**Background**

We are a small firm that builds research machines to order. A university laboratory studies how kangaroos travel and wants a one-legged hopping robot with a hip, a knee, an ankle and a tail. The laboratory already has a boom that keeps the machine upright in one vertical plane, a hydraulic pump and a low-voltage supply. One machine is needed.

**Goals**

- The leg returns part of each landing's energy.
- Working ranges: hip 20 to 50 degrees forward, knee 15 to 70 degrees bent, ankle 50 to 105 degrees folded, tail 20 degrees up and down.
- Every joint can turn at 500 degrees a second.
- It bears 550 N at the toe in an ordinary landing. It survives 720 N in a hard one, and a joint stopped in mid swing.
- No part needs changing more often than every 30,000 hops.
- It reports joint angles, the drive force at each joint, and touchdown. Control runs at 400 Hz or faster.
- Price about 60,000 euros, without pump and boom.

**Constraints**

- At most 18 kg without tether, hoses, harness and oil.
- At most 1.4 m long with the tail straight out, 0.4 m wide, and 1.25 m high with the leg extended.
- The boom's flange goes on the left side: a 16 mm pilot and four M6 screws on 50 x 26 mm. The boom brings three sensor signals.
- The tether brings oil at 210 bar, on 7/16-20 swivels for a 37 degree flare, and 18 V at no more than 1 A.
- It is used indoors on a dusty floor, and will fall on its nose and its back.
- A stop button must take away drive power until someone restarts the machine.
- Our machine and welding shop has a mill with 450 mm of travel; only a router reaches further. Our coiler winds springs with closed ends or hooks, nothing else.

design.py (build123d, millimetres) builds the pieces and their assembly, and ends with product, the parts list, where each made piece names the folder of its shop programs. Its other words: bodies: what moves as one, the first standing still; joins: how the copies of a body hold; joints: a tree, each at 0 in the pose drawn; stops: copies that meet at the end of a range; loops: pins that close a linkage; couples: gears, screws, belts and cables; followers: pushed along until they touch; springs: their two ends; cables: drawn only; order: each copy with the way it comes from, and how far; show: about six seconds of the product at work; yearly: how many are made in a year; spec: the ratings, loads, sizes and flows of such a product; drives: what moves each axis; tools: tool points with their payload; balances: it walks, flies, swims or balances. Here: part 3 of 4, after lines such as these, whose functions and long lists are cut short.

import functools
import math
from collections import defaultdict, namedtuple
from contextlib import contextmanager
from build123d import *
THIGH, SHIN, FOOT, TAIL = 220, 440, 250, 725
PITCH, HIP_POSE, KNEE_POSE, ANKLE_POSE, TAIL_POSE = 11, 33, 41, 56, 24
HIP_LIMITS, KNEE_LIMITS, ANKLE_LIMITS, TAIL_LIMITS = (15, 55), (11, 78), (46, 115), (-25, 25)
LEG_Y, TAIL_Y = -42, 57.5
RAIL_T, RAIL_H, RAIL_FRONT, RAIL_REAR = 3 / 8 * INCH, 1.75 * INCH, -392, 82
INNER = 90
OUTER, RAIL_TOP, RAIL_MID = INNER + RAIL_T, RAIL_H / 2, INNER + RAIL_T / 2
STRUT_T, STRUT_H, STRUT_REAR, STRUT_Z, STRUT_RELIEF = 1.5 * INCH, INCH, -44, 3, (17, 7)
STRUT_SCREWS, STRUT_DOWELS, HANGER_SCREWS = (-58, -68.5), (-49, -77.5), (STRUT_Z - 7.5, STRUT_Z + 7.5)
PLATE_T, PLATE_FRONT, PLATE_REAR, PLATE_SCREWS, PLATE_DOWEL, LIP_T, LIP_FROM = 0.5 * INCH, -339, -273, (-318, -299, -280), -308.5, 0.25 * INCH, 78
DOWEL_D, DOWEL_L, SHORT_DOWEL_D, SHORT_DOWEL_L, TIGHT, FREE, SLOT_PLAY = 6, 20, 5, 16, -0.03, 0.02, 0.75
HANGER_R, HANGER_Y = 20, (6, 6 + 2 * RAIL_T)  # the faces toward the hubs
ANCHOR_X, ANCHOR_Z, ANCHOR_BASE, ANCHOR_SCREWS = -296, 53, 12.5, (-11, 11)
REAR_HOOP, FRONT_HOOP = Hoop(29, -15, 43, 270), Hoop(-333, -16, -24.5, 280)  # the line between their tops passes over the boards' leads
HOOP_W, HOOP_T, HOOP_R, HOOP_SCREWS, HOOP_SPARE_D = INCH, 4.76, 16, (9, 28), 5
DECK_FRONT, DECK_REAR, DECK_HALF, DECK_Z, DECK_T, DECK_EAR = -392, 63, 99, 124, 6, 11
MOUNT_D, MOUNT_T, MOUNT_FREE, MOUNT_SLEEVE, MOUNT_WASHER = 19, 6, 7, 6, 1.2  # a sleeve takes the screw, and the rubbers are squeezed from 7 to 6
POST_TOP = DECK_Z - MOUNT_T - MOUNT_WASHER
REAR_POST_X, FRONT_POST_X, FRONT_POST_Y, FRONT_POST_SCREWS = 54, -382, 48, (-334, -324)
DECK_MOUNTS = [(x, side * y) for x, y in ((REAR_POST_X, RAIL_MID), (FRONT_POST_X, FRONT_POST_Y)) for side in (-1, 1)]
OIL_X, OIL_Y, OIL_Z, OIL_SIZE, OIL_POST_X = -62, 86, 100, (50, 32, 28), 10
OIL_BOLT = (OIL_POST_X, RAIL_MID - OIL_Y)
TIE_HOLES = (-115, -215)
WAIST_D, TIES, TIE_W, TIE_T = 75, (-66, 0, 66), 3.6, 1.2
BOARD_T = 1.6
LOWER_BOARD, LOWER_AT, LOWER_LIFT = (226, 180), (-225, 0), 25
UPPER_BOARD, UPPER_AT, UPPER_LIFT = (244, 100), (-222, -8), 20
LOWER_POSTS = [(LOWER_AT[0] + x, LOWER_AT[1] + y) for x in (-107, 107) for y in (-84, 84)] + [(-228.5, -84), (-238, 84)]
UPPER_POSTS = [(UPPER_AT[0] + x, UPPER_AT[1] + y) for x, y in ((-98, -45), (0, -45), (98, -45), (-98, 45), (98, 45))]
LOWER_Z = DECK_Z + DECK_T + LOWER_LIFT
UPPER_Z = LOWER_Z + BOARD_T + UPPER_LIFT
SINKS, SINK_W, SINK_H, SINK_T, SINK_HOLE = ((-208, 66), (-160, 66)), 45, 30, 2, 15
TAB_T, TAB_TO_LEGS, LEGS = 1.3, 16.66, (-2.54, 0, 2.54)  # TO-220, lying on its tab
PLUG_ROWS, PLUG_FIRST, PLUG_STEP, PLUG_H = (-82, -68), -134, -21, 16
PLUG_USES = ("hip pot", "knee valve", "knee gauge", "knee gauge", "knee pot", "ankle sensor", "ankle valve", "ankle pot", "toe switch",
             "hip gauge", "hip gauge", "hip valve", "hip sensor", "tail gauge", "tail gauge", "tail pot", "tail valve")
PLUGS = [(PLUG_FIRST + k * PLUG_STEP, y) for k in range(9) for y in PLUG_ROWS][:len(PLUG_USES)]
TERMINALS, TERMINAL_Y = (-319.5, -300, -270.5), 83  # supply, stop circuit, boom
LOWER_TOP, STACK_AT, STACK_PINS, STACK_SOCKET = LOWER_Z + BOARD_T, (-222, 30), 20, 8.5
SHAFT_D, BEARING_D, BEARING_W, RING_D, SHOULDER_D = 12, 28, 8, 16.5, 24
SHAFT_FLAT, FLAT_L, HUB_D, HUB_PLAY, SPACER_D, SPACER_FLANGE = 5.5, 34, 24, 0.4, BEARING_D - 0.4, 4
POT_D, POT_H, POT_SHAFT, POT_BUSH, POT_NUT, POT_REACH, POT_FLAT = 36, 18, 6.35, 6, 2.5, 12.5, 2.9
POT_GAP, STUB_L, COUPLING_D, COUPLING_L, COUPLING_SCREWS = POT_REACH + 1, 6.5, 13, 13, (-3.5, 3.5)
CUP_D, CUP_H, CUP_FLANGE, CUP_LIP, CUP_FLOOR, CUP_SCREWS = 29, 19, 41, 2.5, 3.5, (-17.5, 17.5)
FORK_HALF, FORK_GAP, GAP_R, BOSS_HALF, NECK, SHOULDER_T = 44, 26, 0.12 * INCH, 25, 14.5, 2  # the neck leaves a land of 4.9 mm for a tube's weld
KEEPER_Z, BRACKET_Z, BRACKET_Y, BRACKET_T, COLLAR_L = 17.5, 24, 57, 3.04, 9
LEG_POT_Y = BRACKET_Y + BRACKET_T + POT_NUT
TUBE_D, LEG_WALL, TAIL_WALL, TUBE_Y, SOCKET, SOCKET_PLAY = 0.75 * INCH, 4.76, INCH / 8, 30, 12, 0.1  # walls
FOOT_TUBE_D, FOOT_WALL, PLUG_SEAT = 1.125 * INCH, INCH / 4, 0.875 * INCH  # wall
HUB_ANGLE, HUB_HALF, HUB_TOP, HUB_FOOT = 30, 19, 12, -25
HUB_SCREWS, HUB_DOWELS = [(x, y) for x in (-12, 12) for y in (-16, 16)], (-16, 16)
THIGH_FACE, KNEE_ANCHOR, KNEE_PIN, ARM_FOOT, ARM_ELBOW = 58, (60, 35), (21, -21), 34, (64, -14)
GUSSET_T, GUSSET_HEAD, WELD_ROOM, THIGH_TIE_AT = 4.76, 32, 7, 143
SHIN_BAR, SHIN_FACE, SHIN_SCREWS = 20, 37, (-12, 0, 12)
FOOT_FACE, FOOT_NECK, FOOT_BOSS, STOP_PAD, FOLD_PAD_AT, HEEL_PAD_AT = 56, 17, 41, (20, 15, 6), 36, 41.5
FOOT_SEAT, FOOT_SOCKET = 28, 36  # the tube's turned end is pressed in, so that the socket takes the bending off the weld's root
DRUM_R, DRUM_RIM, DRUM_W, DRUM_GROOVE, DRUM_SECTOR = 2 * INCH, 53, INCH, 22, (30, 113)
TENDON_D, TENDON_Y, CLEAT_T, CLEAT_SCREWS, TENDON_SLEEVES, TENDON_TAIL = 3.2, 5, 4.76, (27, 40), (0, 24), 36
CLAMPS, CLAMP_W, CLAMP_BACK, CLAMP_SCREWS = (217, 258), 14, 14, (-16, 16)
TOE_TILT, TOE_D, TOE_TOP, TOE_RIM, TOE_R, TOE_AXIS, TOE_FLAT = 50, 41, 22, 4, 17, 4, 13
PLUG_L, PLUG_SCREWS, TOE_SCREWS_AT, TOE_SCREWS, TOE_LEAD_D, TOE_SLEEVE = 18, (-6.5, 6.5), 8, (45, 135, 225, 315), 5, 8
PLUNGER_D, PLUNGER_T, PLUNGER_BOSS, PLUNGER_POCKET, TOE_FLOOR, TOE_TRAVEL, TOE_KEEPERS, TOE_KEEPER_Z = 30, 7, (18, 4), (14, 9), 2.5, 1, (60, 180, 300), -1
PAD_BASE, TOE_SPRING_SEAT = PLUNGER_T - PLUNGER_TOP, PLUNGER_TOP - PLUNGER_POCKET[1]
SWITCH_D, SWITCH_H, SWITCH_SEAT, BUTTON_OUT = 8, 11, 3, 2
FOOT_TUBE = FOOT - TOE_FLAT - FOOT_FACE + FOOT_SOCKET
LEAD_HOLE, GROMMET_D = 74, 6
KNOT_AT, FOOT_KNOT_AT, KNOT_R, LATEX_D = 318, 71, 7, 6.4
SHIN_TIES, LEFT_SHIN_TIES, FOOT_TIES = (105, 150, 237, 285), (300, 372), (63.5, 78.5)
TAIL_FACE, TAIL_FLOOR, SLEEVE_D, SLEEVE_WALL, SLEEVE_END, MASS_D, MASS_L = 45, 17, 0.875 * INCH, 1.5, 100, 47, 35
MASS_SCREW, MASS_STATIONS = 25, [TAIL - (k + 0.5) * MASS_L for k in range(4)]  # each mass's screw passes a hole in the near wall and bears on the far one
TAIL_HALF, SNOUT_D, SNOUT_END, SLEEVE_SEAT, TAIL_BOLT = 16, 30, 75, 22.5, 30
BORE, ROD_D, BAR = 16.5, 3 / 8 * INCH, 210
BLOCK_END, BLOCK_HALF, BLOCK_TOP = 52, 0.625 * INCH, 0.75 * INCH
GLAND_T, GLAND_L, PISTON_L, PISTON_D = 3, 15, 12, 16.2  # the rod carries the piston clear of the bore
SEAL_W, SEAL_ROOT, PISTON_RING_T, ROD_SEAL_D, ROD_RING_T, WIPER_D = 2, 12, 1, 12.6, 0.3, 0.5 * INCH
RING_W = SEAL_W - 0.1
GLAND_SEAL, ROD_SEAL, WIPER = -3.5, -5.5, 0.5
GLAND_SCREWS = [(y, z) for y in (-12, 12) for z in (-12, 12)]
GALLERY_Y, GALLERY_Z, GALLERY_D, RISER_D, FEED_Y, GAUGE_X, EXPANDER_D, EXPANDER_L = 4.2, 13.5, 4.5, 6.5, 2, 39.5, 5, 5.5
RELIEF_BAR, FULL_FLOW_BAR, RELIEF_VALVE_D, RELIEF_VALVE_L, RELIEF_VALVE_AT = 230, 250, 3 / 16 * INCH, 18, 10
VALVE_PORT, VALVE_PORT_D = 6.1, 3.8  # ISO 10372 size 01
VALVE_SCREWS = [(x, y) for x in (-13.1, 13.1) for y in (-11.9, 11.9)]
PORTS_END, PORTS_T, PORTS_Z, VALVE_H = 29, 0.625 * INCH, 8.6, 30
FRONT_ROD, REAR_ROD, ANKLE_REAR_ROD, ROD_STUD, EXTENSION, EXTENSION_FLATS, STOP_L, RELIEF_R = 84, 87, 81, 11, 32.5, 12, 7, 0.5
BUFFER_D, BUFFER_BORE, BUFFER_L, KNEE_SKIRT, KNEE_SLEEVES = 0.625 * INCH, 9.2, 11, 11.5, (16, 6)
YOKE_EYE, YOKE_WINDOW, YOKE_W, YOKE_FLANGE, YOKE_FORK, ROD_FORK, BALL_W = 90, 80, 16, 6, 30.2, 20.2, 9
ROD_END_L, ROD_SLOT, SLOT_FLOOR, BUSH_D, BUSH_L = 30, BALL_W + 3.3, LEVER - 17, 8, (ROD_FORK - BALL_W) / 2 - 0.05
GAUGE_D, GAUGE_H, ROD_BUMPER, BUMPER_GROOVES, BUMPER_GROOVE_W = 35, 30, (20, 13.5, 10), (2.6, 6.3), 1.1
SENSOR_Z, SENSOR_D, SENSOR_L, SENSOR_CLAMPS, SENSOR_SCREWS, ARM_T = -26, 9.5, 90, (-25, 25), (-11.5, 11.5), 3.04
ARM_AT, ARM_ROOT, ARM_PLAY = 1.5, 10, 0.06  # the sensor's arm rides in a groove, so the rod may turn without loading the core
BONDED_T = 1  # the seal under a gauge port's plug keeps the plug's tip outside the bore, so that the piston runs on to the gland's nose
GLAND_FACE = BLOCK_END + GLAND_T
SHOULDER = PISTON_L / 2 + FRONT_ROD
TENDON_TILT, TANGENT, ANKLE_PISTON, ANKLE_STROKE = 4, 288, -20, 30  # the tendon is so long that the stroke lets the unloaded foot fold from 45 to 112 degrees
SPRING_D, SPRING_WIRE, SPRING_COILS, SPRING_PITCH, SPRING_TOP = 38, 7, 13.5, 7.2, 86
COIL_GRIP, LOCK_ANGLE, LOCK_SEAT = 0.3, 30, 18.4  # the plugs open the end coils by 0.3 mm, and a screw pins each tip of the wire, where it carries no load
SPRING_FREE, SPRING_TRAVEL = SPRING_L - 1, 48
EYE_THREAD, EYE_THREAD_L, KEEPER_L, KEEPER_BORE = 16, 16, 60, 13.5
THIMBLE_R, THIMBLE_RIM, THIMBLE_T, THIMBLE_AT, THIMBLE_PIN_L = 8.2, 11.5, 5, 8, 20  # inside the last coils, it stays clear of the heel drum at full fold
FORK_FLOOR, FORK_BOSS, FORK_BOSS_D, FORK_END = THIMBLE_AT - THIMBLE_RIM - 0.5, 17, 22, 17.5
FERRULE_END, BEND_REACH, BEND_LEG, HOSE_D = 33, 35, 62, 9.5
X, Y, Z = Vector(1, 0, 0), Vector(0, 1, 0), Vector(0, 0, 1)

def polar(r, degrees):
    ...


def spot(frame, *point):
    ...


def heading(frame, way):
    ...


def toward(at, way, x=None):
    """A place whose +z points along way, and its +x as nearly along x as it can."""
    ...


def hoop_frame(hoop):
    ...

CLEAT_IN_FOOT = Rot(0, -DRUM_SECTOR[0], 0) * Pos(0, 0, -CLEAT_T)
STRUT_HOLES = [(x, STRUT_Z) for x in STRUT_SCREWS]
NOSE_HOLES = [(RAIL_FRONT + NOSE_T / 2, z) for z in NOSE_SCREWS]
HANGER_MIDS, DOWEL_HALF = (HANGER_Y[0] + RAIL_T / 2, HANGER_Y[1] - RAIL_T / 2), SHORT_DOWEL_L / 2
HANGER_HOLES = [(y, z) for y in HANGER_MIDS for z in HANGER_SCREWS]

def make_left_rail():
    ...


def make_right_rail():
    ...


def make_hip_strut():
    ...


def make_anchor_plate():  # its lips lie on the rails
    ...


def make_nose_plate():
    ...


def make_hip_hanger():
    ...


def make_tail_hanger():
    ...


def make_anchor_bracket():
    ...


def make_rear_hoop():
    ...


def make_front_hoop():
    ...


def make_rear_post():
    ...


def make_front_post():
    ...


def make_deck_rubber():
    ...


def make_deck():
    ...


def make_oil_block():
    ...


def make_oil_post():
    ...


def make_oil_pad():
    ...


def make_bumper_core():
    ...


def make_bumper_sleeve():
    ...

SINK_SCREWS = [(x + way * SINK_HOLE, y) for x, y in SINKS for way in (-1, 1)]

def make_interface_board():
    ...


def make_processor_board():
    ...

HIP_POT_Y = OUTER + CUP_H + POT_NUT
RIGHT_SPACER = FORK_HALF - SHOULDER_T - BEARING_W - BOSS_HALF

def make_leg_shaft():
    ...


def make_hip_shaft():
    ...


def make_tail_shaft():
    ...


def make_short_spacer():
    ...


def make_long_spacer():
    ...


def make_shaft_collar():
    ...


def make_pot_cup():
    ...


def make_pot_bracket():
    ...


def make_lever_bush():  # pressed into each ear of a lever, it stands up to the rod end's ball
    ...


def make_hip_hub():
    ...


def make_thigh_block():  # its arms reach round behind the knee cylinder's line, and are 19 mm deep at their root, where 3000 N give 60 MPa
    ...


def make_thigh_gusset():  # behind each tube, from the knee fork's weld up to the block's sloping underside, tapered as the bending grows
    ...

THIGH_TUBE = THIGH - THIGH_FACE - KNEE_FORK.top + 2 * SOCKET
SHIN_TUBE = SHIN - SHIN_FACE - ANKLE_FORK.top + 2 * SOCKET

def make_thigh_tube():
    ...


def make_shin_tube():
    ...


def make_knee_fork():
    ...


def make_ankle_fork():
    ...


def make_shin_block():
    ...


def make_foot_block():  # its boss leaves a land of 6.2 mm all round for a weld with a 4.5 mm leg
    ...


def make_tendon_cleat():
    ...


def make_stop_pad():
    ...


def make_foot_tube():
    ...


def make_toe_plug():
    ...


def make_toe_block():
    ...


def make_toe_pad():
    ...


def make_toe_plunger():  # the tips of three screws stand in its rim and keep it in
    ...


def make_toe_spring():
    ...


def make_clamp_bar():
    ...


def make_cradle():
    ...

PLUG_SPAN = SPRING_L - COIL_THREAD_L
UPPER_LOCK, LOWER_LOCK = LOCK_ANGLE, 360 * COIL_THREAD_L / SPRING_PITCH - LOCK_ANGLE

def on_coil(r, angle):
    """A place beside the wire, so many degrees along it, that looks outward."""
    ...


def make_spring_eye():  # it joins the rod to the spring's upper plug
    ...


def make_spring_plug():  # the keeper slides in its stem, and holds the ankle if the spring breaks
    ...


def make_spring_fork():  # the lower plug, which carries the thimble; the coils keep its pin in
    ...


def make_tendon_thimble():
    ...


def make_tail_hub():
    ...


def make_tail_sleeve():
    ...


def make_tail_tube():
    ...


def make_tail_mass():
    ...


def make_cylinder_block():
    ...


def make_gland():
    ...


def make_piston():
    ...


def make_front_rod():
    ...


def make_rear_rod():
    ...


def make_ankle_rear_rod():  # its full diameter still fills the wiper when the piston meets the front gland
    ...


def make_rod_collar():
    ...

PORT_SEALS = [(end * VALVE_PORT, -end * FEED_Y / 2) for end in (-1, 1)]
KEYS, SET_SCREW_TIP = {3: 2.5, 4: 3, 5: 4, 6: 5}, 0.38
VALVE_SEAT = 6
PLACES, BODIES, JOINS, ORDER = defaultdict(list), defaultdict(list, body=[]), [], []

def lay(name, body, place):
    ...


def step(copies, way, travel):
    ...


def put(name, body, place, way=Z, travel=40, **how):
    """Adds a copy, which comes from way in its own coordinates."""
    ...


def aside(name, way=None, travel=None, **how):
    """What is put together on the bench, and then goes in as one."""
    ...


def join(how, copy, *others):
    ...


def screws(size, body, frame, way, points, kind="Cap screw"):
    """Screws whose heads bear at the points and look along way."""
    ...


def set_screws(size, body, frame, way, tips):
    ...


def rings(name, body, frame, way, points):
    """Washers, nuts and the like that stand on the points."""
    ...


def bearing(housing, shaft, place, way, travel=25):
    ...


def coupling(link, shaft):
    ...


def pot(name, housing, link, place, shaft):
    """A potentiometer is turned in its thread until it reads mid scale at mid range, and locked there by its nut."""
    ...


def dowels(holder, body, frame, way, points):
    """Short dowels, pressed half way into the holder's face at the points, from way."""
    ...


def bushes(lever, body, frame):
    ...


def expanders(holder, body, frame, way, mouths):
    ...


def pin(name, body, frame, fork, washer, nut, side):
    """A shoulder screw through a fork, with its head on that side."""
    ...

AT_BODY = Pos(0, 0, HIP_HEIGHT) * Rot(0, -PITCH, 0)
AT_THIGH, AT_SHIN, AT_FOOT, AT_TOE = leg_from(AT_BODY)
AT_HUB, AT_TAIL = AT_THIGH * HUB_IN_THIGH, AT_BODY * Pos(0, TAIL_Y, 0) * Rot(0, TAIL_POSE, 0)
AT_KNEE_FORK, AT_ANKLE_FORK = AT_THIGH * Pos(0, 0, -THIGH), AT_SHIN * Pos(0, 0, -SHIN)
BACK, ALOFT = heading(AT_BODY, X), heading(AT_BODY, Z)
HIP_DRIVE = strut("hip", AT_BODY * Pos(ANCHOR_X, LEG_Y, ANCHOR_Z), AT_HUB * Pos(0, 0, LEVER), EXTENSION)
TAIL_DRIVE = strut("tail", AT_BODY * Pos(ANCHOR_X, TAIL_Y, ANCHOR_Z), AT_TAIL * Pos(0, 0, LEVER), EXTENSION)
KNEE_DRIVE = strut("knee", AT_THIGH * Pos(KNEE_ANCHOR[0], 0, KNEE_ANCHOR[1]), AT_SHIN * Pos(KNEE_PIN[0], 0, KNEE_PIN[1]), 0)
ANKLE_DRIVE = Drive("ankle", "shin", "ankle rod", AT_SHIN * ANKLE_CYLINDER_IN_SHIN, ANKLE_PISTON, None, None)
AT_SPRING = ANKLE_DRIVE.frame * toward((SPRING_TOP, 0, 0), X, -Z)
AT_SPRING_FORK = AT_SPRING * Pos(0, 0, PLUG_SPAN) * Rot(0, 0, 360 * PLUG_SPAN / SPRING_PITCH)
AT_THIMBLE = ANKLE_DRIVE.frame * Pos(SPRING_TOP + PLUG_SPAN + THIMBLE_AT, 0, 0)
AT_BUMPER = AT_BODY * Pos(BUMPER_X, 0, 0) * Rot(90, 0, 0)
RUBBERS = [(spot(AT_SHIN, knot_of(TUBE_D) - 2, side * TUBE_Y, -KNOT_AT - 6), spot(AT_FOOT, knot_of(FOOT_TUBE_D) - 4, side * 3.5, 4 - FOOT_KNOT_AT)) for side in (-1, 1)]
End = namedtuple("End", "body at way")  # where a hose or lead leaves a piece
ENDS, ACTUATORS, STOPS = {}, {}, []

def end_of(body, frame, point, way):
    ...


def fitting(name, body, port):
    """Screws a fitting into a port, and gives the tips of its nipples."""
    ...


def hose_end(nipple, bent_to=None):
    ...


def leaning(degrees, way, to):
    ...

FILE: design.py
def build_cylinder(drive, gauges, sensor, ports):
    """gauges: the way that its transducers look. ports: the fitting at each end of the port plate, and the way that it looks."""
    name, fixed, moving, frame, piston, anchor, lever_pin = drive
    on_rod = lambda x, way=X: frame * toward((piston + x, 0, 0), way, Y)
    block, ring = frame * Rot(0, 0, 180 if gauges == -Y else 0), Pos(0, 0, -RING_W / 2)
    ACTUATORS[name] = [put("Cylinder block", fixed, block)]
    for end in (-1, 1):
        join("press", ACTUATORS[name][0], put("Relief valve", fixed, frame * toward((end * RELIEF_VALVE_AT, end * GALLERY_Y, GALLERY_Z), X * end), travel=45))
        expanders(ACTUATORS[name][0], fixed, frame, X * end, [(end * BLOCK_END, side * GALLERY_Y, GALLERY_Z) for side in (-1, 1)])
    with aside(f"{name} piston and rods", heading(frame, X), 200):
        rod = put("Front rod", moving, on_rod(PISTON_L / 2))
        ACTUATORS[name].append(put("Piston", moving, on_rod(0), -Z))
        join("glue", ACTUATORS[name][1], rod)  # retaining compound seals the pilot, and locks the rear rod's thread
        rear = put("Rear rod" if anchor else "Ankle rear rod", moving, on_rod(-PISTON_L / 2, -X))
        put("Piston O-ring", moving, on_rod(0), -Z, 110)
        put("Piston ring", moving, on_rod(0) * ring, in_place="opened")  # stretched on over a cone, and sized back with a sleeve
        if name == "knee":
            join("glue", put("Long knee sleeve", moving, on_rod(PISTON_L / 2), travel=100), rod)
            join("glue", put("Short knee sleeve", moving, on_rod(-PISTON_L / 2, -X), travel=100), rear)
    for end in (-1, 1):
        gland = frame * toward((end * BLOCK_END, 0, 0), X * end, Y)
        with aside(f"{name} gland {end:+}", heading(gland, Z), 100):
            put("Gland", fixed, gland)
            put("Gland back-up ring", fixed, gland * Pos(0, 0, GLAND_SEAL + SEAL_W / 2), in_place="opened")  # spread at its scarf cut
            put("Gland O-ring", fixed, gland * Pos(0, 0, GLAND_SEAL), -Z, 16)
            put("Rod O-ring", fixed, gland * Pos(0, 0, ROD_SEAL), Z, 12)
            put("Rod seal ring", fixed, gland * Pos(0, 0, ROD_SEAL) * ring, in_place="opened")  # folded in, and opened with a mandrel
            put("Rod wiper", fixed, gland * Pos(0, 0, WIPER) * ring, Z, 6)
    held = -1 if anchor else 1
    screws((4, 12), fixed, frame, X * -held, [(-held * GLAND_FACE, y, z) for y, z in GLAND_SCREWS])
    if anchor:
        yoke = frame * Pos(-GLAND_FACE, 0, 0)
        with aside(f"{name} yoke", heading(frame, -X), 70):
            join("press", put("Yoke", fixed, yoke), put("Yoke bush", fixed, yoke * toward((-YOKE_EYE, -YOKE_W / 2, 0), Y)))
        collar, skirt = ("Knee collar", KNEE_SKIRT) if name == "knee" else ("Rod collar", 0)
        seat = on_rod(-PISTON_L / 2 - REAR_ROD, -X)
        over_the_end = lambda length: [heading(frame, X * -(length + skirt + STOP_L + 0.5)), heading(frame, Y * 30)]
        ahead = put("Stroke buffer", moving, seat * Pos(0, 0, -skirt - BUFFER_L), path=over_the_end(BUFFER_L))
        join("glue", put(collar, moving, seat, path=over_the_end(0)), ahead, put("Stroke buffer", moving, seat * Pos(0, 0, STOP_L), X, 30))
    else:
        put("Cradle", fixed, frame, X, 80)
    screws((4, 16), fixed, frame, X * held, [(held * (GLAND_FACE + YOKE_FLANGE), y, z) for y, z in GLAND_SCREWS])

    plate = frame * Pos(0, 0, BLOCK_TOP)
    with aside(f"{name} port plate", heading(frame, Z), 30):
        put("Port plate", fixed, plate)
        step([lay("Port O-ring", fixed, plate * Pos(x, y, 0.6)) for x, y in PORT_SEALS], heading(frame, -Z), 6)
        for end, (kind, look) in zip((-1, 1), ports):
            ENDS[name, end] = fitting(kind, fixed, plate * toward((end * PORTS_END, end * VALVE_PORT, PORTS_Z), X * end, look))
    valve = plate * Pos(0, 0, PORTS_T)
    put("Servovalve", fixed, valve)
    screws((4, 30), fixed, valve, Z, [(x, y, VALVE_SEAT) for x, y in VALVE_SCREWS])
    ENDS[name, "valve"] = end_of(fixed, valve, (-23, 0, 23), -X)

    for k, x in enumerate((-GAUGE_X, GAUGE_X)):
        for way in (Y, -Z):
            port = block * toward(Vector(x, 0, 0) + way * BLOCK_HALF, way)
            if gauges is not None and abs(way.dot(gauges)) > 0.5:
                put("Pressure transducer", fixed, port, travel=12)
                ENDS[name, "gauge", k] = end_of(fixed, port, (0, 0, GAUGE_H + 5), Z)
            else:
                put("Bonded seal", fixed, port, travel=12)
                put("Gauge port plug", fixed, port * Pos(0, 0, BONDED_T), travel=12)

    if sensor:
        for x in SENSOR_CLAMPS:
            clamp = frame * Pos(x, 0, -BLOCK_HALF) * Rot(180, 0, 0)
            put("Sensor clamp", fixed, clamp)
            screws((3, 10), fixed, clamp, Z, [(0, y, 4) for y in SENSOR_SCREWS])
        put("Length sensor", fixed, frame * toward((0, 0, SENSOR_Z), X), -Z, 100)
        set_screws((3, 4), fixed, frame, -Z, [(x, 0, SENSOR_Z - SENSOR_D / 2) for x in SENSOR_CLAMPS])
        ENDS[name, "sensor"] = end_of(fixed, frame, (-SENSOR_L / 2, 0, SENSOR_Z), -X)
    reach = SHOULDER
    if name != "knee":
        with aside(f"{name} rod's nose", heading(frame, X), 130):
            if anchor:
                join("press", put("Rod extension", moving, on_rod(reach)), put("Rod bumper", moving, on_rod(reach + EXTENSION - ROD_BUMPER[2])))
            else:
                put("Spring eye", moving, on_rod(reach))
            if sensor:
                arm = on_rod(reach + ARM_AT + ARM_PLAY / 2)
                put("Sensor arm", moving, arm, -Y, 20)
                put("Sensor core", moving, arm * Pos(0, SENSOR_Z, 0), -Z, 10)
                rings("Nut M3", moving, arm, -Z, [(0, SENSOR_Z, 0)])
                rings("Nut M3", moving, arm, Z, [(0, SENSOR_Z, ARM_T)])
        reach += EXTENSION
    if anchor:
        eye = frame * Pos(piston + reach + ROD_END_L, 0, 0) * Rot(0, 90, 0)
        step([lay("Rod end", moving, eye), lay("Rod end ball", DRIVEN[name], eye)], heading(frame, X), 20)


DRIVEN = {"hip": "thigh", "tail": "tail", "knee": "shin"}


def pin_cylinder(drive, carrier, side):
    pin("Lever pin", DRIVEN[drive.name], drive.pin, ROD_FORK, 5, 1, side)
    pin("Anchor pin", carrier, drive.anchor, YOKE_FORK, 6, 1.6, side)


def build_pivot(name, housing, link, fork, frame, bring_in, grub, grubs):
    """Knee and ankle. bring_in puts the lower link between the fork's ears."""
    ring = lambda y: fork * toward((0, y, 0), Y)
    bearing(housing, link, ring(BOSS_HALF + RIGHT_SPACER), -Y, 95)
    put("Short spacer", link, ring(BOSS_HALF), -Z, 95)
    bring_in()
    put("Long spacer", link, fork * toward((0, -BOSS_HALF, 0), -Y), Z, 30)
    bearing(housing, link, ring(-FORK_HALF), -Y)
    rings("Washer M4", housing, fork, -Y, [(0, -FORK_HALF, KEEPER_Z)])
    screws((4, 8), housing, fork, -Y, [(0, -FORK_HALF - 0.8, KEEPER_Z)], "Button screw")
    shaft = frame * toward((0, LEG_POT_Y - POT_GAP, 0), -Y, -X)
    put("Leg shaft", link, shaft, Z, 115)
    set_screws((6, grub), link, frame, -X, [(-SHAFT_FLAT, y, 0) for y in grubs])
    collar = frame * toward((0, -FORK_HALF, 0), -Y, -X)
    put("Shaft collar", link, collar)
    set_screws((4, 4), link, collar, X, [(SHAFT_D / 2, 0, 5)])
    coupling(link, shaft)
    put("Pot bracket", housing, fork * toward((0, BRACKET_Y, 0), Y, -X))
    screws((4, 10), housing, fork, Y, [(0, BRACKET_Y + BRACKET_T, BRACKET_Z)], "Button screw")
    case = fork * toward((0, LEG_POT_Y, 0), Y, -X)
    pot(name, housing, link, case, shaft)
    return end_of(housing, case, (0, 5, POT_H + 4), Z)


def weld_link(body, frame, block, tube, bottom, fork, fork_at):
    """TIG welds round each tube, in a jig, with their toes dressed; the pivots are then bored in line."""
    head = put(block, body, frame)
    tubes = [put(tube, body, frame * Pos(0, y, bottom), -Z) for y in (-TUBE_Y, TUBE_Y)]
    join("weld", head, *tubes)
    end = put(fork, body, fork_at, -Z)
    join("weld", end, *tubes)
    return head, tubes, end

def build_foot():
    tube = AT_FOOT * Pos(0, 0, TOE_FLAT - FOOT)
    with aside("foot", heading(AT_ANKLE_FORK, -Z), 90):
        block, shank = put("Foot block", "foot", AT_FOOT), put("Foot tube", "foot", tube, -Z)
        join("press", block, shank)
        join("weld", block, shank)  # TIG, as the other links
        join("press", put("Grommet", "foot", tube * toward((0, FOOT_TUBE_D / 2, FOOT_TUBE - LEAD_HOLE), Y), travel=10), shank)
        join("tie", put("Foot latex loop", "foot", AT_FOOT * Pos(0, 0, -FOOT_KNOT_AT), in_place="tied"), shank)
        for s, angle in zip(FOOT_TIES, (130, 230)):
            join("tie", put("Foot tie", "foot", AT_FOOT * Pos(0, 0, -s) * Rot(0, 0, angle), in_place="tied"), shank)
        with aside("toe", heading(AT_FOOT, -Z), 30):
            toe = put("Toe block", "foot", AT_TOE)
            switch = AT_TOE * Pos(0, 0, TOE_FLOOR + SWITCH_SEAT - SWITCH_H)
            step([case := lay("Toe switch", "foot", switch), lay("Toe switch button", "toe button", switch)], heading(AT_TOE, -Z), 20)
            join("glue", toe, case)
            put("Toe spring", "foot", AT_TOE * Pos(0, 0, TOE_SPRING_SEAT), -Z, 20)
            join("glue", plunger := put("Toe plunger", "toe", AT_TOE * Rot(180, 0, 0)), put("Toe pad", "toe", AT_TOE * Rot(180, 0, 0)))
            for angle in TOE_KEEPERS:
                screws((3, 8), "foot", AT_TOE * Rot(0, 0, angle), X, [(TOE_D / 2, 0, TOE_KEEPER_Z)])
            STOPS.extend([("toe", 0, plunger, BODIES["foot"][-1]), ("toe", TOE_TRAVEL, plunger, toe)])
            join("press", put("Toe plug", "foot", tube), put("Toe lead sleeve", "foot", tube * Pos(0, 0, -TOE_SLEEVE)))  # it grips the lead
            screws((4, 25), "foot", tube, Z, [(0, y, PLUG_L) for y in PLUG_SCREWS])
        for angle in TOE_SCREWS:
            screws((3, 8), "foot", tube * Rot(0, 0, angle), X, [(FOOT_TUBE_D / 2, 0, TOE_SCREWS_AT)], "Button screw")
        join("glue", put("Stop pad", "foot", AT_FOOT * toward((-FOOT_NECK, 0, -FOLD_PAD_AT), -X, Z)), block)
        cleat = AT_FOOT * CLEAT_IN_FOOT
        put("Tendon cleat", "foot", cleat, -Z, 10)
        screws((4, 12), "foot", cleat, -Z, [(r, 0, 0) for r in CLEAT_SCREWS])


def build_spring():
    way = heading(AT_SPRING, Z)
    screwed = {"path": [way * 3 * SPRING_PITCH, way * PLUG_SPAN], "lead": SPRING_PITCH, "at": AT_SPRING.position}
    with aside("tendon spring", way, EYE_THREAD_L + 1):
        plug = put("Spring plug", "ankle rod", AT_SPRING)
        put("Tendon spring", "ankle rod", AT_SPRING, **screwed)
        with aside("spring fork", **screwed):
            fork = put("Spring fork", "spring fork", AT_SPRING_FORK)
            put("Tendon thimble", "tendon", AT_THIMBLE, X, 25)
            join("press", put("Thimble pin", "spring fork", AT_THIMBLE * Pos(0, 0, -THIMBLE_PIN_L / 2), travel=25), fork)
        for body, frame, angle in (("ankle rod", AT_SPRING, UPPER_LOCK), ("spring fork", AT_SPRING_FORK, LOWER_LOCK)):
            put("Button screw M3x10", body, frame * on_coil(LOCK_SEAT, angle), travel=18)
        keeper = put("Spring keeper", "spring fork", AT_SPRING_FORK * Pos(0, 0, -FORK_BOSS) * Rot(180, 0, 0), travel=PLUG_SPAN + 15)
    STOPS.extend([("spring", 0, fork, plug), ("spring", SPRING_TRAVEL, keeper, plug)])


def build_shin():
    with aside("shin", heading(AT_KNEE_FORK, -Z), 70):
        block, tubes, fork = weld_link("shin", AT_SHIN, "Shin block", "Shin tube", SOCKET - SHIN_FACE - SHIN_TUBE, "Ankle fork", AT_ANKLE_FORK)
        bushes(block, "shin", KNEE_DRIVE.pin)
        join("glue", put("Stop pad", "shin", AT_ANKLE_FORK * toward((NECK, 0, HEEL_PAD_AT), X, Y)), fork)
        ENDS["ankle", "pot"] = build_pivot("ankle", "shin", "foot", AT_ANKLE_FORK, AT_FOOT, build_foot, 10, [0])
        for s in CLAMPS:
            put("Clamp bar", "shin", AT_SHIN * Pos(0, 0, -s) * Rot(0, 0, 180), -X, 25)
        with aside("ankle cylinder", heading(AT_SHIN, X), 100):
            build_cylinder(ANKLE_DRIVE, None, True, [("Port elbow", leaning(lean, Z, -Y)) for lean in (25, 40)])
            build_spring()
        for s in CLAMPS:
            put("Clamp bar", "shin", AT_SHIN * Pos(0, 0, -s), -X, 25)
        seats = [(-CLAMP_BACK, y, -s) for s in CLAMPS for y in CLAMP_SCREWS]
        rings("Washer M5", "shin", AT_SHIN, -X, seats)
        screws((5, 35), "shin", AT_SHIN, -X, [Vector(seat) - X for seat in seats])  # 6 N m each: even oily, the saddles then hold 6400 N of the tendon's pull
        for s in SHIN_TIES:
            join("tie", put("Shin tie", "shin", AT_SHIN * Pos(0, 0, -s), in_place="tied"), tubes[1])
        for s in LEFT_SHIN_TIES:
            join("tie", put("Left shin tie", "shin", AT_SHIN * Pos(0, -TUBE_Y, -s) * Rot(0, 0, -90), in_place="tied"), tubes[0])
        for tube, y in zip(tubes, (-TUBE_Y, TUBE_Y)):
            join("tie", put("Shin latex loop", "shin", AT_SHIN * Pos(0, y, -KNOT_AT), in_place="tied"), tube)


def build_frame():
    strut = put("Hip strut", "body", AT_BODY)
    for side in (-1, 1):
        dowels(strut, "body", AT_BODY, Y * side, [(x, side * INNER, STRUT_Z) for x in STRUT_DOWELS])
    for name, face, side, link in (("Hip hanger", HANGER_Y[0], 1, "thigh"), ("Tail hanger", HANGER_Y[1], -1, "tail")):
        with aside(name.lower(), BACK, 30):
            dowels(put(name, "body", AT_BODY * Pos(0, face, 0)), "body", AT_BODY, -X, [(STRUT_REAR, face + side * RAIL_T / 2, STRUT_Z)])
            bearing("body", link, AT_BODY * toward((0, face, 0), Y * side), Y * -side)
    screws((5, 50), "body", AT_BODY, -X, [(STRUT_REAR - STRUT_T, y, z) for y, z in HANGER_HOLES])
    for name, side, link in (("Left rail", -1, "thigh"), ("Right rail", 1, "tail")):
        with aside(name.lower(), Y * side, 30):
            put(name, "body", AT_BODY)
            bearing("body", link, AT_BODY * toward((0, side * INNER, 0), Y * side), Y * -side)
    with aside("anchor plate", ALOFT, 60):
        plate = put("Anchor plate", "body", AT_BODY)
        dowels(plate, "body", AT_BODY, Z, [(PLATE_DOWEL, side * RAIL_MID, RAIL_TOP + LIP_T - DOWEL_HALF) for side in (-1, 1)])
        step([lay("Anchor bracket", "body", AT_BODY * Pos(ANCHOR_X, y, RAIL_TOP)) for y in (LEG_Y, TAIL_Y)], ALOFT, 20)
        for y, bracket in zip((LEG_Y, TAIL_Y), BODIES["body"][-2:]):
            join("press", put("Dowel", "body", AT_BODY * Pos(ANCHOR_X, y, RAIL_TOP - DOWEL_L / 2), -Z), bracket)
        screws((6, 25), "body", AT_BODY, -Z, [(ANCHOR_X + x, y, RAIL_TOP - PLATE_T) for x in ANCHOR_SCREWS for y in (LEG_Y, TAIL_Y)])
        step([lay("Front post", "body", AT_BODY * Pos(0, side * FRONT_POST_Y, 0)) for side in (-1, 1)], ALOFT, 20)
        screws((4, 20), "body", AT_BODY, -Z, [(x, side * FRONT_POST_Y, RAIL_TOP - PLATE_T) for x in FRONT_POST_SCREWS for side in (-1, 1)])
    put("Nose plate", "body", AT_BODY, -X)
    for side in (-1, 1):
        screws((6, 20), "body", AT_BODY, Y * side, [(x, side * OUTER, z) for x, z in STRUT_HOLES])
        screws((5, 16), "body", AT_BODY, Z, [(x, side * RAIL_MID, RAIL_TOP + LIP_T) for x in PLATE_SCREWS])
        screws((5, 20), "body", AT_BODY, Y * side, [(x, side * OUTER, z) for x, z in NOSE_HOLES])


def build_hip_and_tail():
    """Both turn on one axis."""
    with aside("hip hub", heading(AT_HUB, X), 70):
        bushes(put("Hip hub", "thigh", AT_HUB), "thigh", HIP_DRIVE.pin)
    with aside("tail", BACK, 70):
        hub = put("Tail hub", "tail", AT_TAIL)
        bushes(hub, "tail", TAIL_DRIVE.pin)
        sleeve, tube = (put(name, "tail", AT_TAIL * toward((TAIL_FLOOR, 0, 0), X, -Z), travel=100) for name in ("Tail sleeve", "Tail tube"))
        join("glue", sleeve, hub, tube)  # epoxy, which 155 N m press with 12 MPa at the socket's ends; they put 245 MPa into the tube, which no weld would bear
        screws((4, 40), "tail", AT_TAIL, Y, [(TAIL_BOLT, TAIL_HALF, 0)])  # it keeps the tail on if the epoxy fails
        rings("Lock nut M4", "tail", AT_TAIL, -Y, [(TAIL_BOLT, -TAIL_HALF, 0)])
        join("press", put("Tube cap", "tail", AT_TAIL * toward((TAIL, 0, 0), X), travel=20), tube)
        for station in MASS_STATIONS[1::-1]:  # the masses move from hole to hole to trim the tail's inertia
            mass = AT_TAIL * toward((station - MASS_L / 2, 0, 0), X, -Z)
            put("Tail mass", "tail", mass, travel=80)
            set_screws((6, MASS_SCREW), "tail", mass, X, [(-math.sqrt((TUBE_D / 2 - TAIL_WALL) ** 2 - (6 * SET_SCREW_TIP) ** 2), 0, MASS_L / 2)])
    for name, link, frame, y, side, flat in (("hip", "thigh", AT_HUB, LEG_Y, -1, X), ("tail", "tail", AT_TAIL, TAIL_Y, 1, -X)):
        shaft = frame * toward((0, side * (HIP_POT_Y - POT_GAP) - y, 0), Y * -side, flat)
        put(f"{name.title()} shaft", link, shaft, -Z, 135)
        set_screws((6, 10), link, frame, flat, [flat * SHAFT_FLAT])
        coupling(link, shaft)
        cup = AT_BODY * toward((0, side * OUTER, 0), Y * side, X)
        put("Pot cup", "body", cup)
        screws((3, 10), "body", cup, Z, [(0, y, CUP_LIP) for y in CUP_SCREWS], "Button screw")
        case = cup * Pos(0, 0, CUP_H + POT_NUT)
        pot(name, "body", link, case, shaft)
        ENDS[name, "pot"] = end_of("body", case, (0, 5, POT_H + 4), Z)


def build_leg_and_drives():
    """The leg bolts to the hub as one."""
    with aside("leg", heading(AT_HUB, -Z), 130):
        block, tubes, _ = weld_link("thigh", AT_THIGH, "Thigh block", "Thigh tube", SOCKET - THIGH_FACE - THIGH_TUBE, "Knee fork", AT_KNEE_FORK)
        for tube, y in zip(tubes, (-TUBE_Y, TUBE_Y)):
            join("weld", put("Thigh gusset", "thigh", AT_THIGH * toward((0, y + GUSSET_T / 2, 0), -Y, X), X), block, tube)
        dowels(block, "thigh", AT_HUB, Z, [(0, y, HUB_FOOT) for y in HUB_DOWELS])
        join("tie", put("Thigh tie", "thigh", AT_THIGH * Pos(0, 0, -THIGH_TIE_AT), in_place="tied"), tubes[1])
        ENDS["knee", "pot"] = build_pivot("knee", "thigh", "shin", AT_KNEE_FORK, AT_SHIN, build_shin, 6, SHIN_SCREWS)
        with aside("knee cylinder", heading(AT_THIGH, X), 110):
            build_cylinder(KNEE_DRIVE, -Z, False, [("Port tee", Y), ("Port tee", Y)])
        pin_cylinder(KNEE_DRIVE, "thigh", -1)
    screws((6, 50), "thigh", AT_HUB, Z, [(x, y, HUB_TOP) for x, y in HUB_SCREWS])

    with aside("hip cylinder", ALOFT, 80):
        build_cylinder(HIP_DRIVE, -Y, True, [("Port elbow", -Y), ("Long port adaptor", Y)])
    pin_cylinder(HIP_DRIVE, "body", -1)
    with aside("tail cylinder", ALOFT, 80):
        build_cylinder(TAIL_DRIVE, Y, False, [("Port elbow", -Y), ("Port elbow", leaning(25, -Y, Z))])  # both hoses' nuts stand clear of the block
    pin_cylinder(TAIL_DRIVE, "body", 1)


def build_oil_lines():
    """The pressure block stands on the right, the return block on the left."""
    for name, side in (("pressure", 1), ("return", -1)):
        put("Oil post", "body", AT_BODY * Pos(OIL_X, side * RAIL_MID, RAIL_TOP))
        block = AT_BODY * Pos(OIL_X - side * OIL_POST_X, side * OIL_Y, OIL_Z)
        port = lambda way, size: block * toward(way * size / 2, way, -Z)
        top = block * Rot(0, 0, 90 - 90 * side) * Pos(0, 0, OIL_SIZE[2] / 2)
        with aside(f"{name} block", ALOFT, 20):
            join("glue", put("Oil block", "body", top * Pos(0, 0, -OIL_SIZE[2] / 2)), put("Oil pad", "body", top))
            for end in (-1, 1):
                ENDS[name, end] = hose_end(*fitting("Port adaptor", "body", port(X * end, OIL_SIZE[0])))
            ENDS[name, "tether"] = hose_end(*fitting("Port elbow", "body", port(Y * side, OIL_SIZE[1])))
            ENDS[name, "inboard"] = hose_end(*fitting("Port adaptor", "body", port(Y * -side, OIL_SIZE[1])))
        screws((5, 100), "body", top, Z, [(*OIL_BOLT, 0)])

    aim = lambda nipple, *point: spot(AT_BODY, *point) - nipple.at
    ENDS["hip in"], ENDS["hip out"] = hose_end(*ENDS["hip", -1], heading(AT_BODY, (-3, 0, 1))), hose_end(*ENDS["hip", 1])
    ENDS["tail in"], ENDS["tail out"] = (hose_end(*ENDS["tail", end], -BACK) for end in (-1, 1))
    for line, end, rearward, forward in (("in", -1, (100, 0, -68), (-65, 0, -60)), ("out", 1, (42, 0, -146), (-60, 0, -147))):
        right, left = ENDS["knee", end]
        ENDS[f"knee {line}"] = hose_end(left, aim(left, *rearward))
        ENDS[f"knee {line} on"] = hose_end(right, aim(right, *forward))
    ENDS["ankle in"] = hose_end(*ENDS["ankle", -1], heading(AT_SHIN, Z))
    ENDS["ankle out"] = hose_end(*ENDS["ankle", 1], heading(AT_SHIN, Z))


def build_tendon():
    for shin_knot, foot_knot in RUBBERS:  # they fold the foot back as the tendon slackens
        put("Return rubber", "shin", toward(shin_knot, foot_knot - shin_knot), in_place="tied")
    for s in TENDON_SLEEVES:
        rings("Stop sleeve", "foot", AT_FOOT * CLEAT_IN_FOOT, -Z, [(DRUM_R, y, -s) for y in (-TENDON_Y, TENDON_Y)])


def build_guards():
    for name, sizes in (("Rear hoop", REAR_HOOP), ("Front hoop", FRONT_HOOP)):
        frame = AT_BODY * hoop_frame(sizes)
        put(name, "body", frame, travel=70)
        for side in (-1, 1):
            screws((6, 12), "body", frame, Y * side, [(0, side * (OUTER + HOOP_T), s) for s in HOOP_SCREWS])
    with aside("bumper", -BACK, 90):
        sleeve, core = put("Bumper sleeve", "body", AT_BUMPER), put("Bumper core", "body", AT_BUMPER, travel=225)
        join("glue", core, sleeve, "Nose plate-1")
    for z in TIES:
        join("tie", put("Bumper tie", "body", AT_BUMPER * Pos(0, 0, z), in_place="tied"), sleeve)
    for name, rail_copy in (("Harness tie", "Left rail-1"), ("Tether tie", "Right rail-1")):
        join("tie", put(name, "body", AT_BODY * toward((TIE_HOLES[1], 0, 0), X, Y), in_place="tied"), rail_copy)


def build_deck():
    step([lay("Rear post", "body", AT_BODY * Pos(REAR_POST_X, side * RAIL_MID, RAIL_TOP)) for side in (-1, 1)], ALOFT, 15)
    level = lambda points, z: [(x, y, z) for x, y in points]
    squeeze = (MOUNT_FREE - MOUNT_T) / 2
    rings("Deck washer", "body", AT_BODY, Z, level(DECK_MOUNTS, POST_TOP))
    rings("Deck sleeve", "body", AT_BODY, Z, level(DECK_MOUNTS, DECK_Z - MOUNT_T))
    rings("Deck rubber", "body", AT_BODY, Z, level(DECK_MOUNTS, DECK_Z - MOUNT_T - squeeze))
    with aside("deck", ALOFT, 40):
        put("Deck", "body", AT_BODY * Pos(0, 0, DECK_Z))
        rings("Deck standoff", "body", AT_BODY, Z, level(LOWER_POSTS, DECK_Z + DECK_T))
        screws((3, 12), "body", AT_BODY, -Z, level(LOWER_POSTS, DECK_Z), "Button screw")
    rings("Deck rubber", "body", AT_BODY, Z, level(DECK_MOUNTS, DECK_Z + DECK_T - squeeze))
    rings("Deck washer", "body", AT_BODY, Z, level(DECK_MOUNTS, DECK_Z + DECK_T + MOUNT_T))
    screws((4, 30), "body", AT_BODY, Z, level(DECK_MOUNTS, DECK_Z + DECK_T + MOUNT_T + MOUNT_WASHER))
    with aside("interface board", ALOFT, 30):
        lower = put("Interface board", "body", AT_BODY * Pos(*LOWER_AT, LOWER_Z))
        step([lay("Heat sink", "body", AT_BODY * Pos(x, y, LOWER_TOP)) for x, y in SINKS], ALOFT, 20)
        join("solder", lower, *(put(f"Regulator {volts} V", "body", AT_BODY * Pos(x + SINK_HOLE, y, LOWER_TOP + SINK_T)) for (x, y), volts in zip(SINKS, (12, 5))))
        screws((3, 8), "body", AT_BODY, Z, level(SINK_SCREWS[::2], LOWER_TOP + SINK_T) + level(SINK_SCREWS[1::2], LOWER_TOP + SINK_T + TAB_T))
        rings("Board standoff", "body", AT_BODY, Z, level(UPPER_POSTS, LOWER_TOP))
        rings("Nut M3", "body", AT_BODY, -Z, level(SINK_SCREWS + UPPER_POSTS, LOWER_Z))
        for (x, y), use in zip(PLUGS, PLUG_USES):
            place, kind = AT_BODY * Pos(x, y, LOWER_TOP), "Valve" if use.endswith("valve") else "Lead"
            step([socket := lay(f"{kind} socket", "body", place), lay(f"{kind} plug", "body", place)], ALOFT, 20)
            join("solder", socket, lower)
        join("solder", put("Stack socket", "body", AT_BODY * Pos(*STACK_AT, LOWER_TOP)), lower)
    screws((3, 8), "body", AT_BODY, Z, level(LOWER_POSTS, LOWER_TOP), "Button screw")
    with aside("processor board", ALOFT, 30):
        join("solder", put("Processor board", "body", AT_BODY * Pos(*UPPER_AT, UPPER_Z)), put("Stack header", "body", AT_BODY * Pos(*STACK_AT, LOWER_TOP + STACK_SOCKET), -Z))
    screws((3, 6), "body", AT_BODY, Z, level(UPPER_POSTS, UPPER_Z + BOARD_T), "Button screw")


build_frame()
build_hip_and_tail()
build_leg_and_drives()
build_oil_lines()
build_tendon()
build_guards()
build_deck()


# ---------------------------------------------------------------- hoses, tendon and leads

FRAMES = {"body": AT_BODY, "thigh": AT_THIGH, "shin": AT_SHIN, "foot": AT_FOOT}
ORANGE, BLACK, GREY, WRAP, AMBER = "#d8571f rubber", "black rubber", "#c4c2bf plastic", "#e9e6df plastic", "#c8772a rubber"
LEAD_D, WRAP_D = 4, 14


def via(body, *points, shift=(0, 0, 0)):
    return [End(body, spot(FRAMES[body], *(Vector(p) + shift)), None) for p in points]


def cable(d, finish, *ends):
    """Runs smoothly through the ends and points. The last end's way points back along the cable."""
    through = []
    for k, (body, at, way) in enumerate(ends):
        if way is None:
            legs = [b.at - a.at for a, b in zip(ends[max(k - 1, 0):k + 1], ends[max(k, 1):k + 2])]
            way = sum((leg / leg.length ** 2 for leg in legs), Vector())
        elif k == len(ends) - 1:
            way = -way
        through.append([body, at, way.normalized()])
    return {"d": d, "finish": finish, "through": through}


def hoses():
    """Pressure runs in the orange hoses from the right block to every valve, and returns in the black ones to the left block. They are thermoplastic, DN5, 350 bar, and may bend to 30 mm radius."""
    hose = lambda finish, start, points, end: cable(HOSE_D, finish, ENDS[start], *points, *([ENDS[end]] if end else []))
    return [
        hose(ORANGE, ("pressure", -1), via("body", (-240, 93, 101), (-285, 94, 98), (-312, 83, 95), (-329, 62, 92), (-332, 35, 87), (-319, 11, 83), (-292, -4, 80)), "tail in"),
        hose(ORANGE, ("pressure", "inboard"), via("body", (-77, 2, 99), (-93, -14, 98), (-110, -20, 97), (-138, -20, 96), (-246, -10, 97), (-296, -10, 89),
                                                  (-322, -24, 87), (-337, -47, 90), (-337, -73, 97), (-319, -97, 103), (-292, -107, 105)), "hip in"),
        hose(ORANGE, ("pressure", 1), via("body", (29, 77, 99), (46, 57, 97), (58, 19, 93), (69, -24, 86), (107, -66, 75), (160, -80, 48), (182, -90, -4)), "knee in"),
        hose(ORANGE, "knee in on", via("thigh", (-26, 51, -92), (-57, 27, -123), (-48, 2, -182)) + via("shin", (-49, 20, -6)), "ankle in"),
        hose(BLACK, "tail out", via("body", (-217, 13, 106), (-252, 14, 110), (-279, 3, 113), (-297, -23, 115), (-297, -49, 115), (-279, -75, 115), (-250, -87, 114), (-207, -85, 111)), ("return", -1)),
        hose(BLACK, "hip out", via("body", (-7, -40, 78), (15, -34, 80), (37, -13, 83), (40, 23, 87), (17, 50, 92), (-20, 52, 96), (-42, 35, 98), (-52, 10, 99)), ("return", "inboard")),
        hose(BLACK, ("return", 1), via("body", (90, -76, 90), (167, -82, 56), (203, -85, -17)) + via("thigh", (180, -44, -28)), "knee out"),
        hose(BLACK, "knee out on", via("thigh", (-56, 56, -196)) + via("shin", (-68, 56, -5), (-53, 51, -67)), "ankle out"),
        hose(BLACK, ("pressure", "tether"), via("body", (-68, 117, -20), (-58, 118, -87)), None),  # the tether runs on to the pump
        hose(BLACK, ("return", "tether"), via("body", (-52, -117, 25)), None),
    ]


def tendon():
    """3.2 mm aircraft cable in two falls, each from its stop sleeves over the heel drum to the top of the thimble."""
    turn = THIMBLE_R + TENDON_D / 2
    fall = lambda side: [end_of("foot", AT_FOOT * CLEAT_IN_FOOT, (DRUM_R, side * TENDON_Y, -TENDON_TAIL), Z), end_of("foot", AT_FOOT * CLEAT_IN_FOOT, (DRUM_R, side * TENDON_Y, CLEAT_T), Z),
                         end_of("foot", AT_FOOT * Rot(0, -ANKLE_LIMITS[0] - TENDON_TILT, 0), (DRUM_R, side * TENDON_Y, 0), Z), end_of("tendon", AT_THIMBLE, (0, -side * turn, 0), -X)]
    return [cable(TENDON_D, "stainless steel", *fall(side), end_of("tendon", AT_THIMBLE, (-turn, 0, 0), Y * -side)) for side in (-1, 1)]


REAR_WRAP = [(-222, -120, 64), (-185, -123, 88), (-145, -127, 110), (-62, -133, 108), (32, -122, 89), (122, -118, 76), (174, -68, 78), (130, -6, 50)]
THIGH_WRAP, KNEE_WRAP = [(62, 53, 14), (12, 55, -34), (-7, 52, -61), (-20, 35, -91), (-27, 38, -150)], [(-46, 34, 12), (-36, 44, -42)]
FRONT_WRAP = [(-171, -125, 28), (-221, -125, -2), (-289, -125, -3), (-346, -125, -3), (-392, -125, 43), (-346, -125, 89), (-282, -125, 78)]
COIL = (-30, 70)


def leads():
    """One grey lead from each plug of the interface board; their spare length hangs in loops, the leg's on the left side and the tail's on the right."""
    def from_plug(k):
        x, y = PLUGS[k]
        return [end_of("body", AT_BODY, (x, y - 1.2, LOWER_TOP + PLUG_H), Z), *via("body", (x + 6, (y - 122) / 2, LOWER_TOP + PLUG_H - y / 3 - 4 + 12 * (k % 2)), (x + 22, -124 - 4 * (k % 3), 160))]

    def down_the_leg(j, count):
        r, y, lane = 26 + 3 * j, -137 - 4 * (j % 3), Vector(0, *polar(4, 45 * j))
        loop = [(COIL[0] + u, y, COIL[1] + v) for u, v in (polar(r, angle) for angle in (-90, 0, 90))]
        run = via("body", (-128 - 5 * j, y, 100 - 2 * j), *loop, (-88 - 2 * j, y + 4, 86 + j), (-140, -133 - j, 52 - 5 * j), (-212, -132, 20 - 3 * j), (-238, -124, 40 - 2 * j))
        run += via("body", *REAR_WRAP, shift=lane) + via("thigh", *THIGH_WRAP, shift=lane) + via("shin", *KNEE_WRAP, shift=lane)
        return from_plug(j + 1) + run[:len(run) - count]

    def round_the_nose(j):
        lane, d = Vector(0, *polar(3.5, 90 * j)), 5 * j
        run = via("body", (-215 + 2 * d, -132, 105), (-150 + d, -130, 66)) + via("body", *FRONT_WRAP, shift=lane)
        run += via("body", (-246 - d, -121, 54), (-300, -115, 24 + d), (-374, -118, 58 + d), (-416, -88, 78 + d), (-420, 0, 62 + d), (-410, 84, 62 + d), (-372, 120, 46 + d))
        return from_plug(13 + j) + run

    def coil_on_the_right(j):
        return via("body", *((-285 + u, 113 + 4 * j + k, 42 + v) for k, (u, v) in enumerate(polar(44 - 7 * j, angle) for angle in (-90, 0, 90, 180, 270))))

    shin = lambda x, *heights: via("shin", *((x, 44, -s) for s in heights))
    runs = {
        ("hip", "pot"): from_plug(0)[:1] + via("body", (-112, -92, 200), (-52, -118, 152), (-12, -150, 92), (-2, -168, 34)),
        ("knee", "valve"): down_the_leg(0, 6) + via("thigh", (92, 34, -20), (102, 4, -58)),
        ("knee", "gauge", 0): down_the_leg(1, 4) + via("thigh", (-20, 34, -70), (-18, 10, -65)),
        ("knee", "gauge", 1): down_the_leg(2, 3) + via("thigh", (-40, 24, -120), (-34, 4, -138)),
        ("knee", "pot"): down_the_leg(3, 2) + via("thigh", (-24, 56, -178), (-12, 92, -182), (-2, 99, -204)),
        ("ankle", "sensor"): down_the_leg(4, 0) + via("shin", (-4, 52, -68), (36, 42, -66), (54, 14, -66)),
        ("ankle", "valve"): down_the_leg(5, 0) + via("shin", (-34, 20, -80), (-30, 3, -102)),
        ("ankle", "pot"): down_the_leg(6, 0) + shin(-4, 100, 230) + via("shin", (-4, 49, -318)) + via("shin", (-4, 62, -385), (-2, 97, -414)),
        ("hip", "gauge", 0): from_plug(9) + via("body", (-172, -134, 96), (-150, -140, 38), (-118, -126, 40)),
        ("hip", "gauge", 1): from_plug(10) + via("body", (-226, -134, 100), (-226, -140, 42), (-196, -124, 44)),
        ("hip", "valve"): from_plug(11) + via("body", (-238, -134, 100), (-262, -118, 52), (-250, -76, 72), (-215, -50, 104)),
        ("hip", "sensor"): from_plug(12) + via("body", (-262, -132, 104), (-272, -116, 44), (-252, -70, 31), (-224, -45, 27)),
        ("tail", "gauge", 0): round_the_nose(0) + coil_on_the_right(0) + via("body", (-220, 132, 18), (-196, 134, 42)),
        ("tail", "gauge", 1): round_the_nose(1) + coil_on_the_right(1) + via("body", (-170, 132, 8), (-120, 136, 36)),
        ("tail", "pot"): round_the_nose(2) + coil_on_the_right(2) + via("body", (-163, 116, 12), (-80, 128, 28), (-20, 164, 16)),
        ("tail", "valve"): round_the_nose(3) + via("body", (-312, 114, 72), (-262, 88, 78), (-218, 62, 102)),
    }
    hole = FOOT_SOCKET - FOOT_FACE - LEAD_HOLE
    toe = [*via("foot", (0, 40, hole + 10)), end_of("foot", AT_FOOT, (0, FOOT_TUBE_D / 2 - 4, hole), -Y), end_of("foot", AT_FOOT, (0, 0, hole - 11), -Z), *via("foot", (0, 0, 60 - FOOT))]
    switch = end_of("foot", AT_FOOT, (0, 0, 1.5 - FOOT), Z)
    return [*(cable(LEAD_D, GREY, *run, ENDS[end]) for end, run in runs.items()),
            cable(3, GREY, *down_the_leg(7, 0), *shin(4, 100, 230), *via("shin", (4, 49, -318), (-34, 50, -420)), *toe, switch),
            cable(WRAP_D, WRAP, *via("body", *REAR_WRAP), *via("thigh", *THIGH_WRAP), *via("shin", *KNEE_WRAP)),  # spiral wrap
            cable(WRAP_D, WRAP, *via("body", *FRONT_WRAP))]


def tether():
    """The tether's supply, stop and boom leads are tied to the right rail, and run on to the console"""
    hanging = [(-225, 108, 134), (-178, 108, 100), (-165, 108, 50), (-188, 104, 10), (TIE_HOLES[1], 104, -4), (-236, 106, -40)]
    return [cable(LEAD_D, BLACK, end_of("body", AT_BODY, (x, TERMINAL_Y + 4.5, LOWER_TOP + 4), Y), *via("body", (x + 20, 105, LOWER_TOP - 6 * k)), *via("body", *hanging, shift=(0, 4 * (2 - k), 0)))
            for k, x in enumerate(TERMINALS)]


CABLES = [*hoses(), *tendon(), *leads(), *tether()]
FLOWS = [{"of": "oil", "bar": BAR, "in": spot(drive.frame, way * VALVE_PORT, 0, BLOCK_TOP + PORTS_T - 2), "out": spot(drive.frame, way * GAUGE_X, 0, 7.4), "bore": 2}
         for drive in (HIP_DRIVE, TAIL_DRIVE, KNEE_DRIVE, ANKLE_DRIVE) for way in (-1, 1)]


# ---------------------------------------------------------------- motion

DRIVES = {drive.name: drive for drive in (HIP_DRIVE, KNEE_DRIVE, ANKLE_DRIVE, TAIL_DRIVE)}
AXES = {"hip": AT_THIGH, "knee": AT_SHIN, "ankle": AT_FOOT, "tail": AT_TAIL}
RANGES = {"hip": [limit - HIP_POSE for limit in HIP_LIMITS], "knee": [KNEE_POSE - limit for limit in KNEE_LIMITS[::-1]],
          "ankle": [limit - ANKLE_POSE for limit in ANKLE_LIMITS], "tail": [limit - TAIL_POSE for limit in TAIL_LIMITS]}


def travel(name, angle):
    """How far a cylinder's rod runs out to turn its joint by that angle."""
    if name == "ankle":
        return math.radians(angle) * DRUM_R
    anchor, lever_pin, axis = DRIVES[name].anchor.position, DRIVES[name].pin, AXES[name]
    return ((axis * Rot(0, angle, 0) * axis.inverse() * lever_pin).position - anchor).length - (lever_pin.position - anchor).length

def pose(angles, stretch=0, toe=0):
    """The ankle's piston stands back from the tendon by what the spring has stretched."""
    strokes = {f"{name} stroke": travel(name, angle) for name, angle in zip(AXES, angles)}
    strokes["ankle stroke"] -= stretch
    return {**strokes, "spring": stretch, "toe": toe}


HOP = [(pose((8, -12, 6, -22)), 0.5),  # hip, knee, ankle and tail reach for the landing
       (pose((12, -35, 56, -6), 44, TOE_TRAVEL), 0.6),  # compression: the piston holds, and the heel drum stretches the spring
       (pose((-16, 22, -8, 0), 2, TOE_TRAVEL), 0.6),  # thrust: the piston draws back, and the spring gives up its energy
       (pose((20, -30, 30, -44)), 0.9)]  # flight: the leg swings forward against the tail
SHOW = [{"move": move, "seconds": seconds} for move, seconds in HOP * 2 + [(pose((0, 0, 0, 0)), 0.8)]]


def copies(name, part):
    return [place * part for place in PLACES[name]]


if __name__ == "__main__":
    assembly = Compound(children=[
        *copies("Left rail", make_left_rail()),  # Left rail
        *copies("Right rail", make_right_rail()),  # Right rail
        *copies("Hip strut", make_hip_strut()),  # Hip strut
        *copies("Anchor plate", make_anchor_plate()),  # Anchor plate
        *copies("Nose plate", make_nose_plate()),  # Nose plate
        *copies("Hip hanger", make_hip_hanger()),  # Hip hanger
        *copies("Tail hanger", make_tail_hanger()),  # Tail hanger
        *copies("Anchor bracket", make_anchor_bracket()),  # Anchor bracket
        *copies("Rear hoop", make_rear_hoop()),  # Rear hoop
        *copies("Front hoop", make_front_hoop()),  # Front hoop
        *copies("Rear post", make_rear_post()),  # Rear post
        *copies("Front post", make_front_post()),  # Front post
        *copies("Deck rubber", make_deck_rubber()),  # Deck rubber
        *copies("Deck", make_deck()),  # Deck
        *copies("Oil block", make_oil_block()),  # Oil block
        *copies("Oil post", make_oil_post()),  # Oil post
        *copies("Oil pad", make_oil_pad()),  # Oil pad
        *copies("Bumper core", make_bumper_core()),  # Bumper core
        *copies("Bumper sleeve", make_bumper_sleeve()),  # Bumper sleeve
        *copies("Interface board", make_interface_board()),  # Interface board
        *copies("Processor board", make_processor_board()),  # Processor board
        *copies("Leg shaft", make_leg_shaft()),  # Leg shaft
        *copies("Hip shaft", make_hip_shaft()),  # Hip shaft
        *copies("Tail shaft", make_tail_shaft()),  # Tail shaft
        *copies("Short spacer", make_short_spacer()),  # Short spacer
        *copies("Long spacer", make_long_spacer()),  # Long spacer
        *copies("Shaft collar", make_shaft_collar()),  # Shaft collar
        *copies("Pot cup", make_pot_cup()),  # Pot cup
        *copies("Pot bracket", make_pot_bracket()),  # Pot bracket
        *copies("Lever bush", make_lever_bush()),  # Lever bush
        *copies("Hip hub", make_hip_hub()),  # Hip hub
        *copies("Thigh block", make_thigh_block()),  # Thigh block
        *copies("Thigh gusset", make_thigh_gusset()),  # Thigh gusset
        *copies("Thigh tube", make_thigh_tube()),  # Thigh tube
        *copies("Shin tube", make_shin_tube()),  # Shin tube
        *copies("Knee fork", make_knee_fork()),  # Knee fork
        *copies("Ankle fork", make_ankle_fork()),  # Ankle fork
        *copies("Shin block", make_shin_block()),  # Shin block
        *copies("Foot block", make_foot_block()),  # Foot block
        *copies("Tendon cleat", make_tendon_cleat()),  # Tendon cleat
        *copies("Stop pad", make_stop_pad()),  # Stop pad
        *copies("Foot tube", make_foot_tube()),  # Foot tube
        *copies("Toe plug", make_toe_plug()),  # Toe plug
        *copies("Toe block", make_toe_block()),  # Toe block
        *copies("Toe pad", make_toe_pad()),  # Toe pad
        *copies("Toe plunger", make_toe_plunger()),  # Toe plunger
        *copies("Toe spring", make_toe_spring()),  # Toe spring
        *copies("Clamp bar", make_clamp_bar()),  # Clamp bar
        *copies("Cradle", make_cradle()),  # Cradle
        *copies("Spring eye", make_spring_eye()),  # Spring eye
        *copies("Spring plug", make_spring_plug()),  # Spring plug
        *copies("Spring fork", make_spring_fork()),  # Spring fork
        *copies("Tendon thimble", make_tendon_thimble()),  # Tendon thimble
        *copies("Tail hub", make_tail_hub()),  # Tail hub
        *copies("Tail sleeve", make_tail_sleeve()),  # Tail sleeve
        *copies("Tail tube", make_tail_tube()),  # Tail tube
        *copies("Tail mass", make_tail_mass()),  # Tail mass
        *copies("Cylinder block", make_cylinder_block()),  # Cylinder block
        *copies("Gland", make_gland()),  # Gland
        *copies("Piston", make_piston()),  # Piston
        *copies("Front rod", make_front_rod()),  # Front rod
        *copies("Rear rod", make_rear_rod()),  # Rear rod
        *copies("Ankle rear rod", make_ankle_rear_rod()),  # Ankle rear rod
        *copies("Rod collar", make_rod_collar()),  # Rod collar
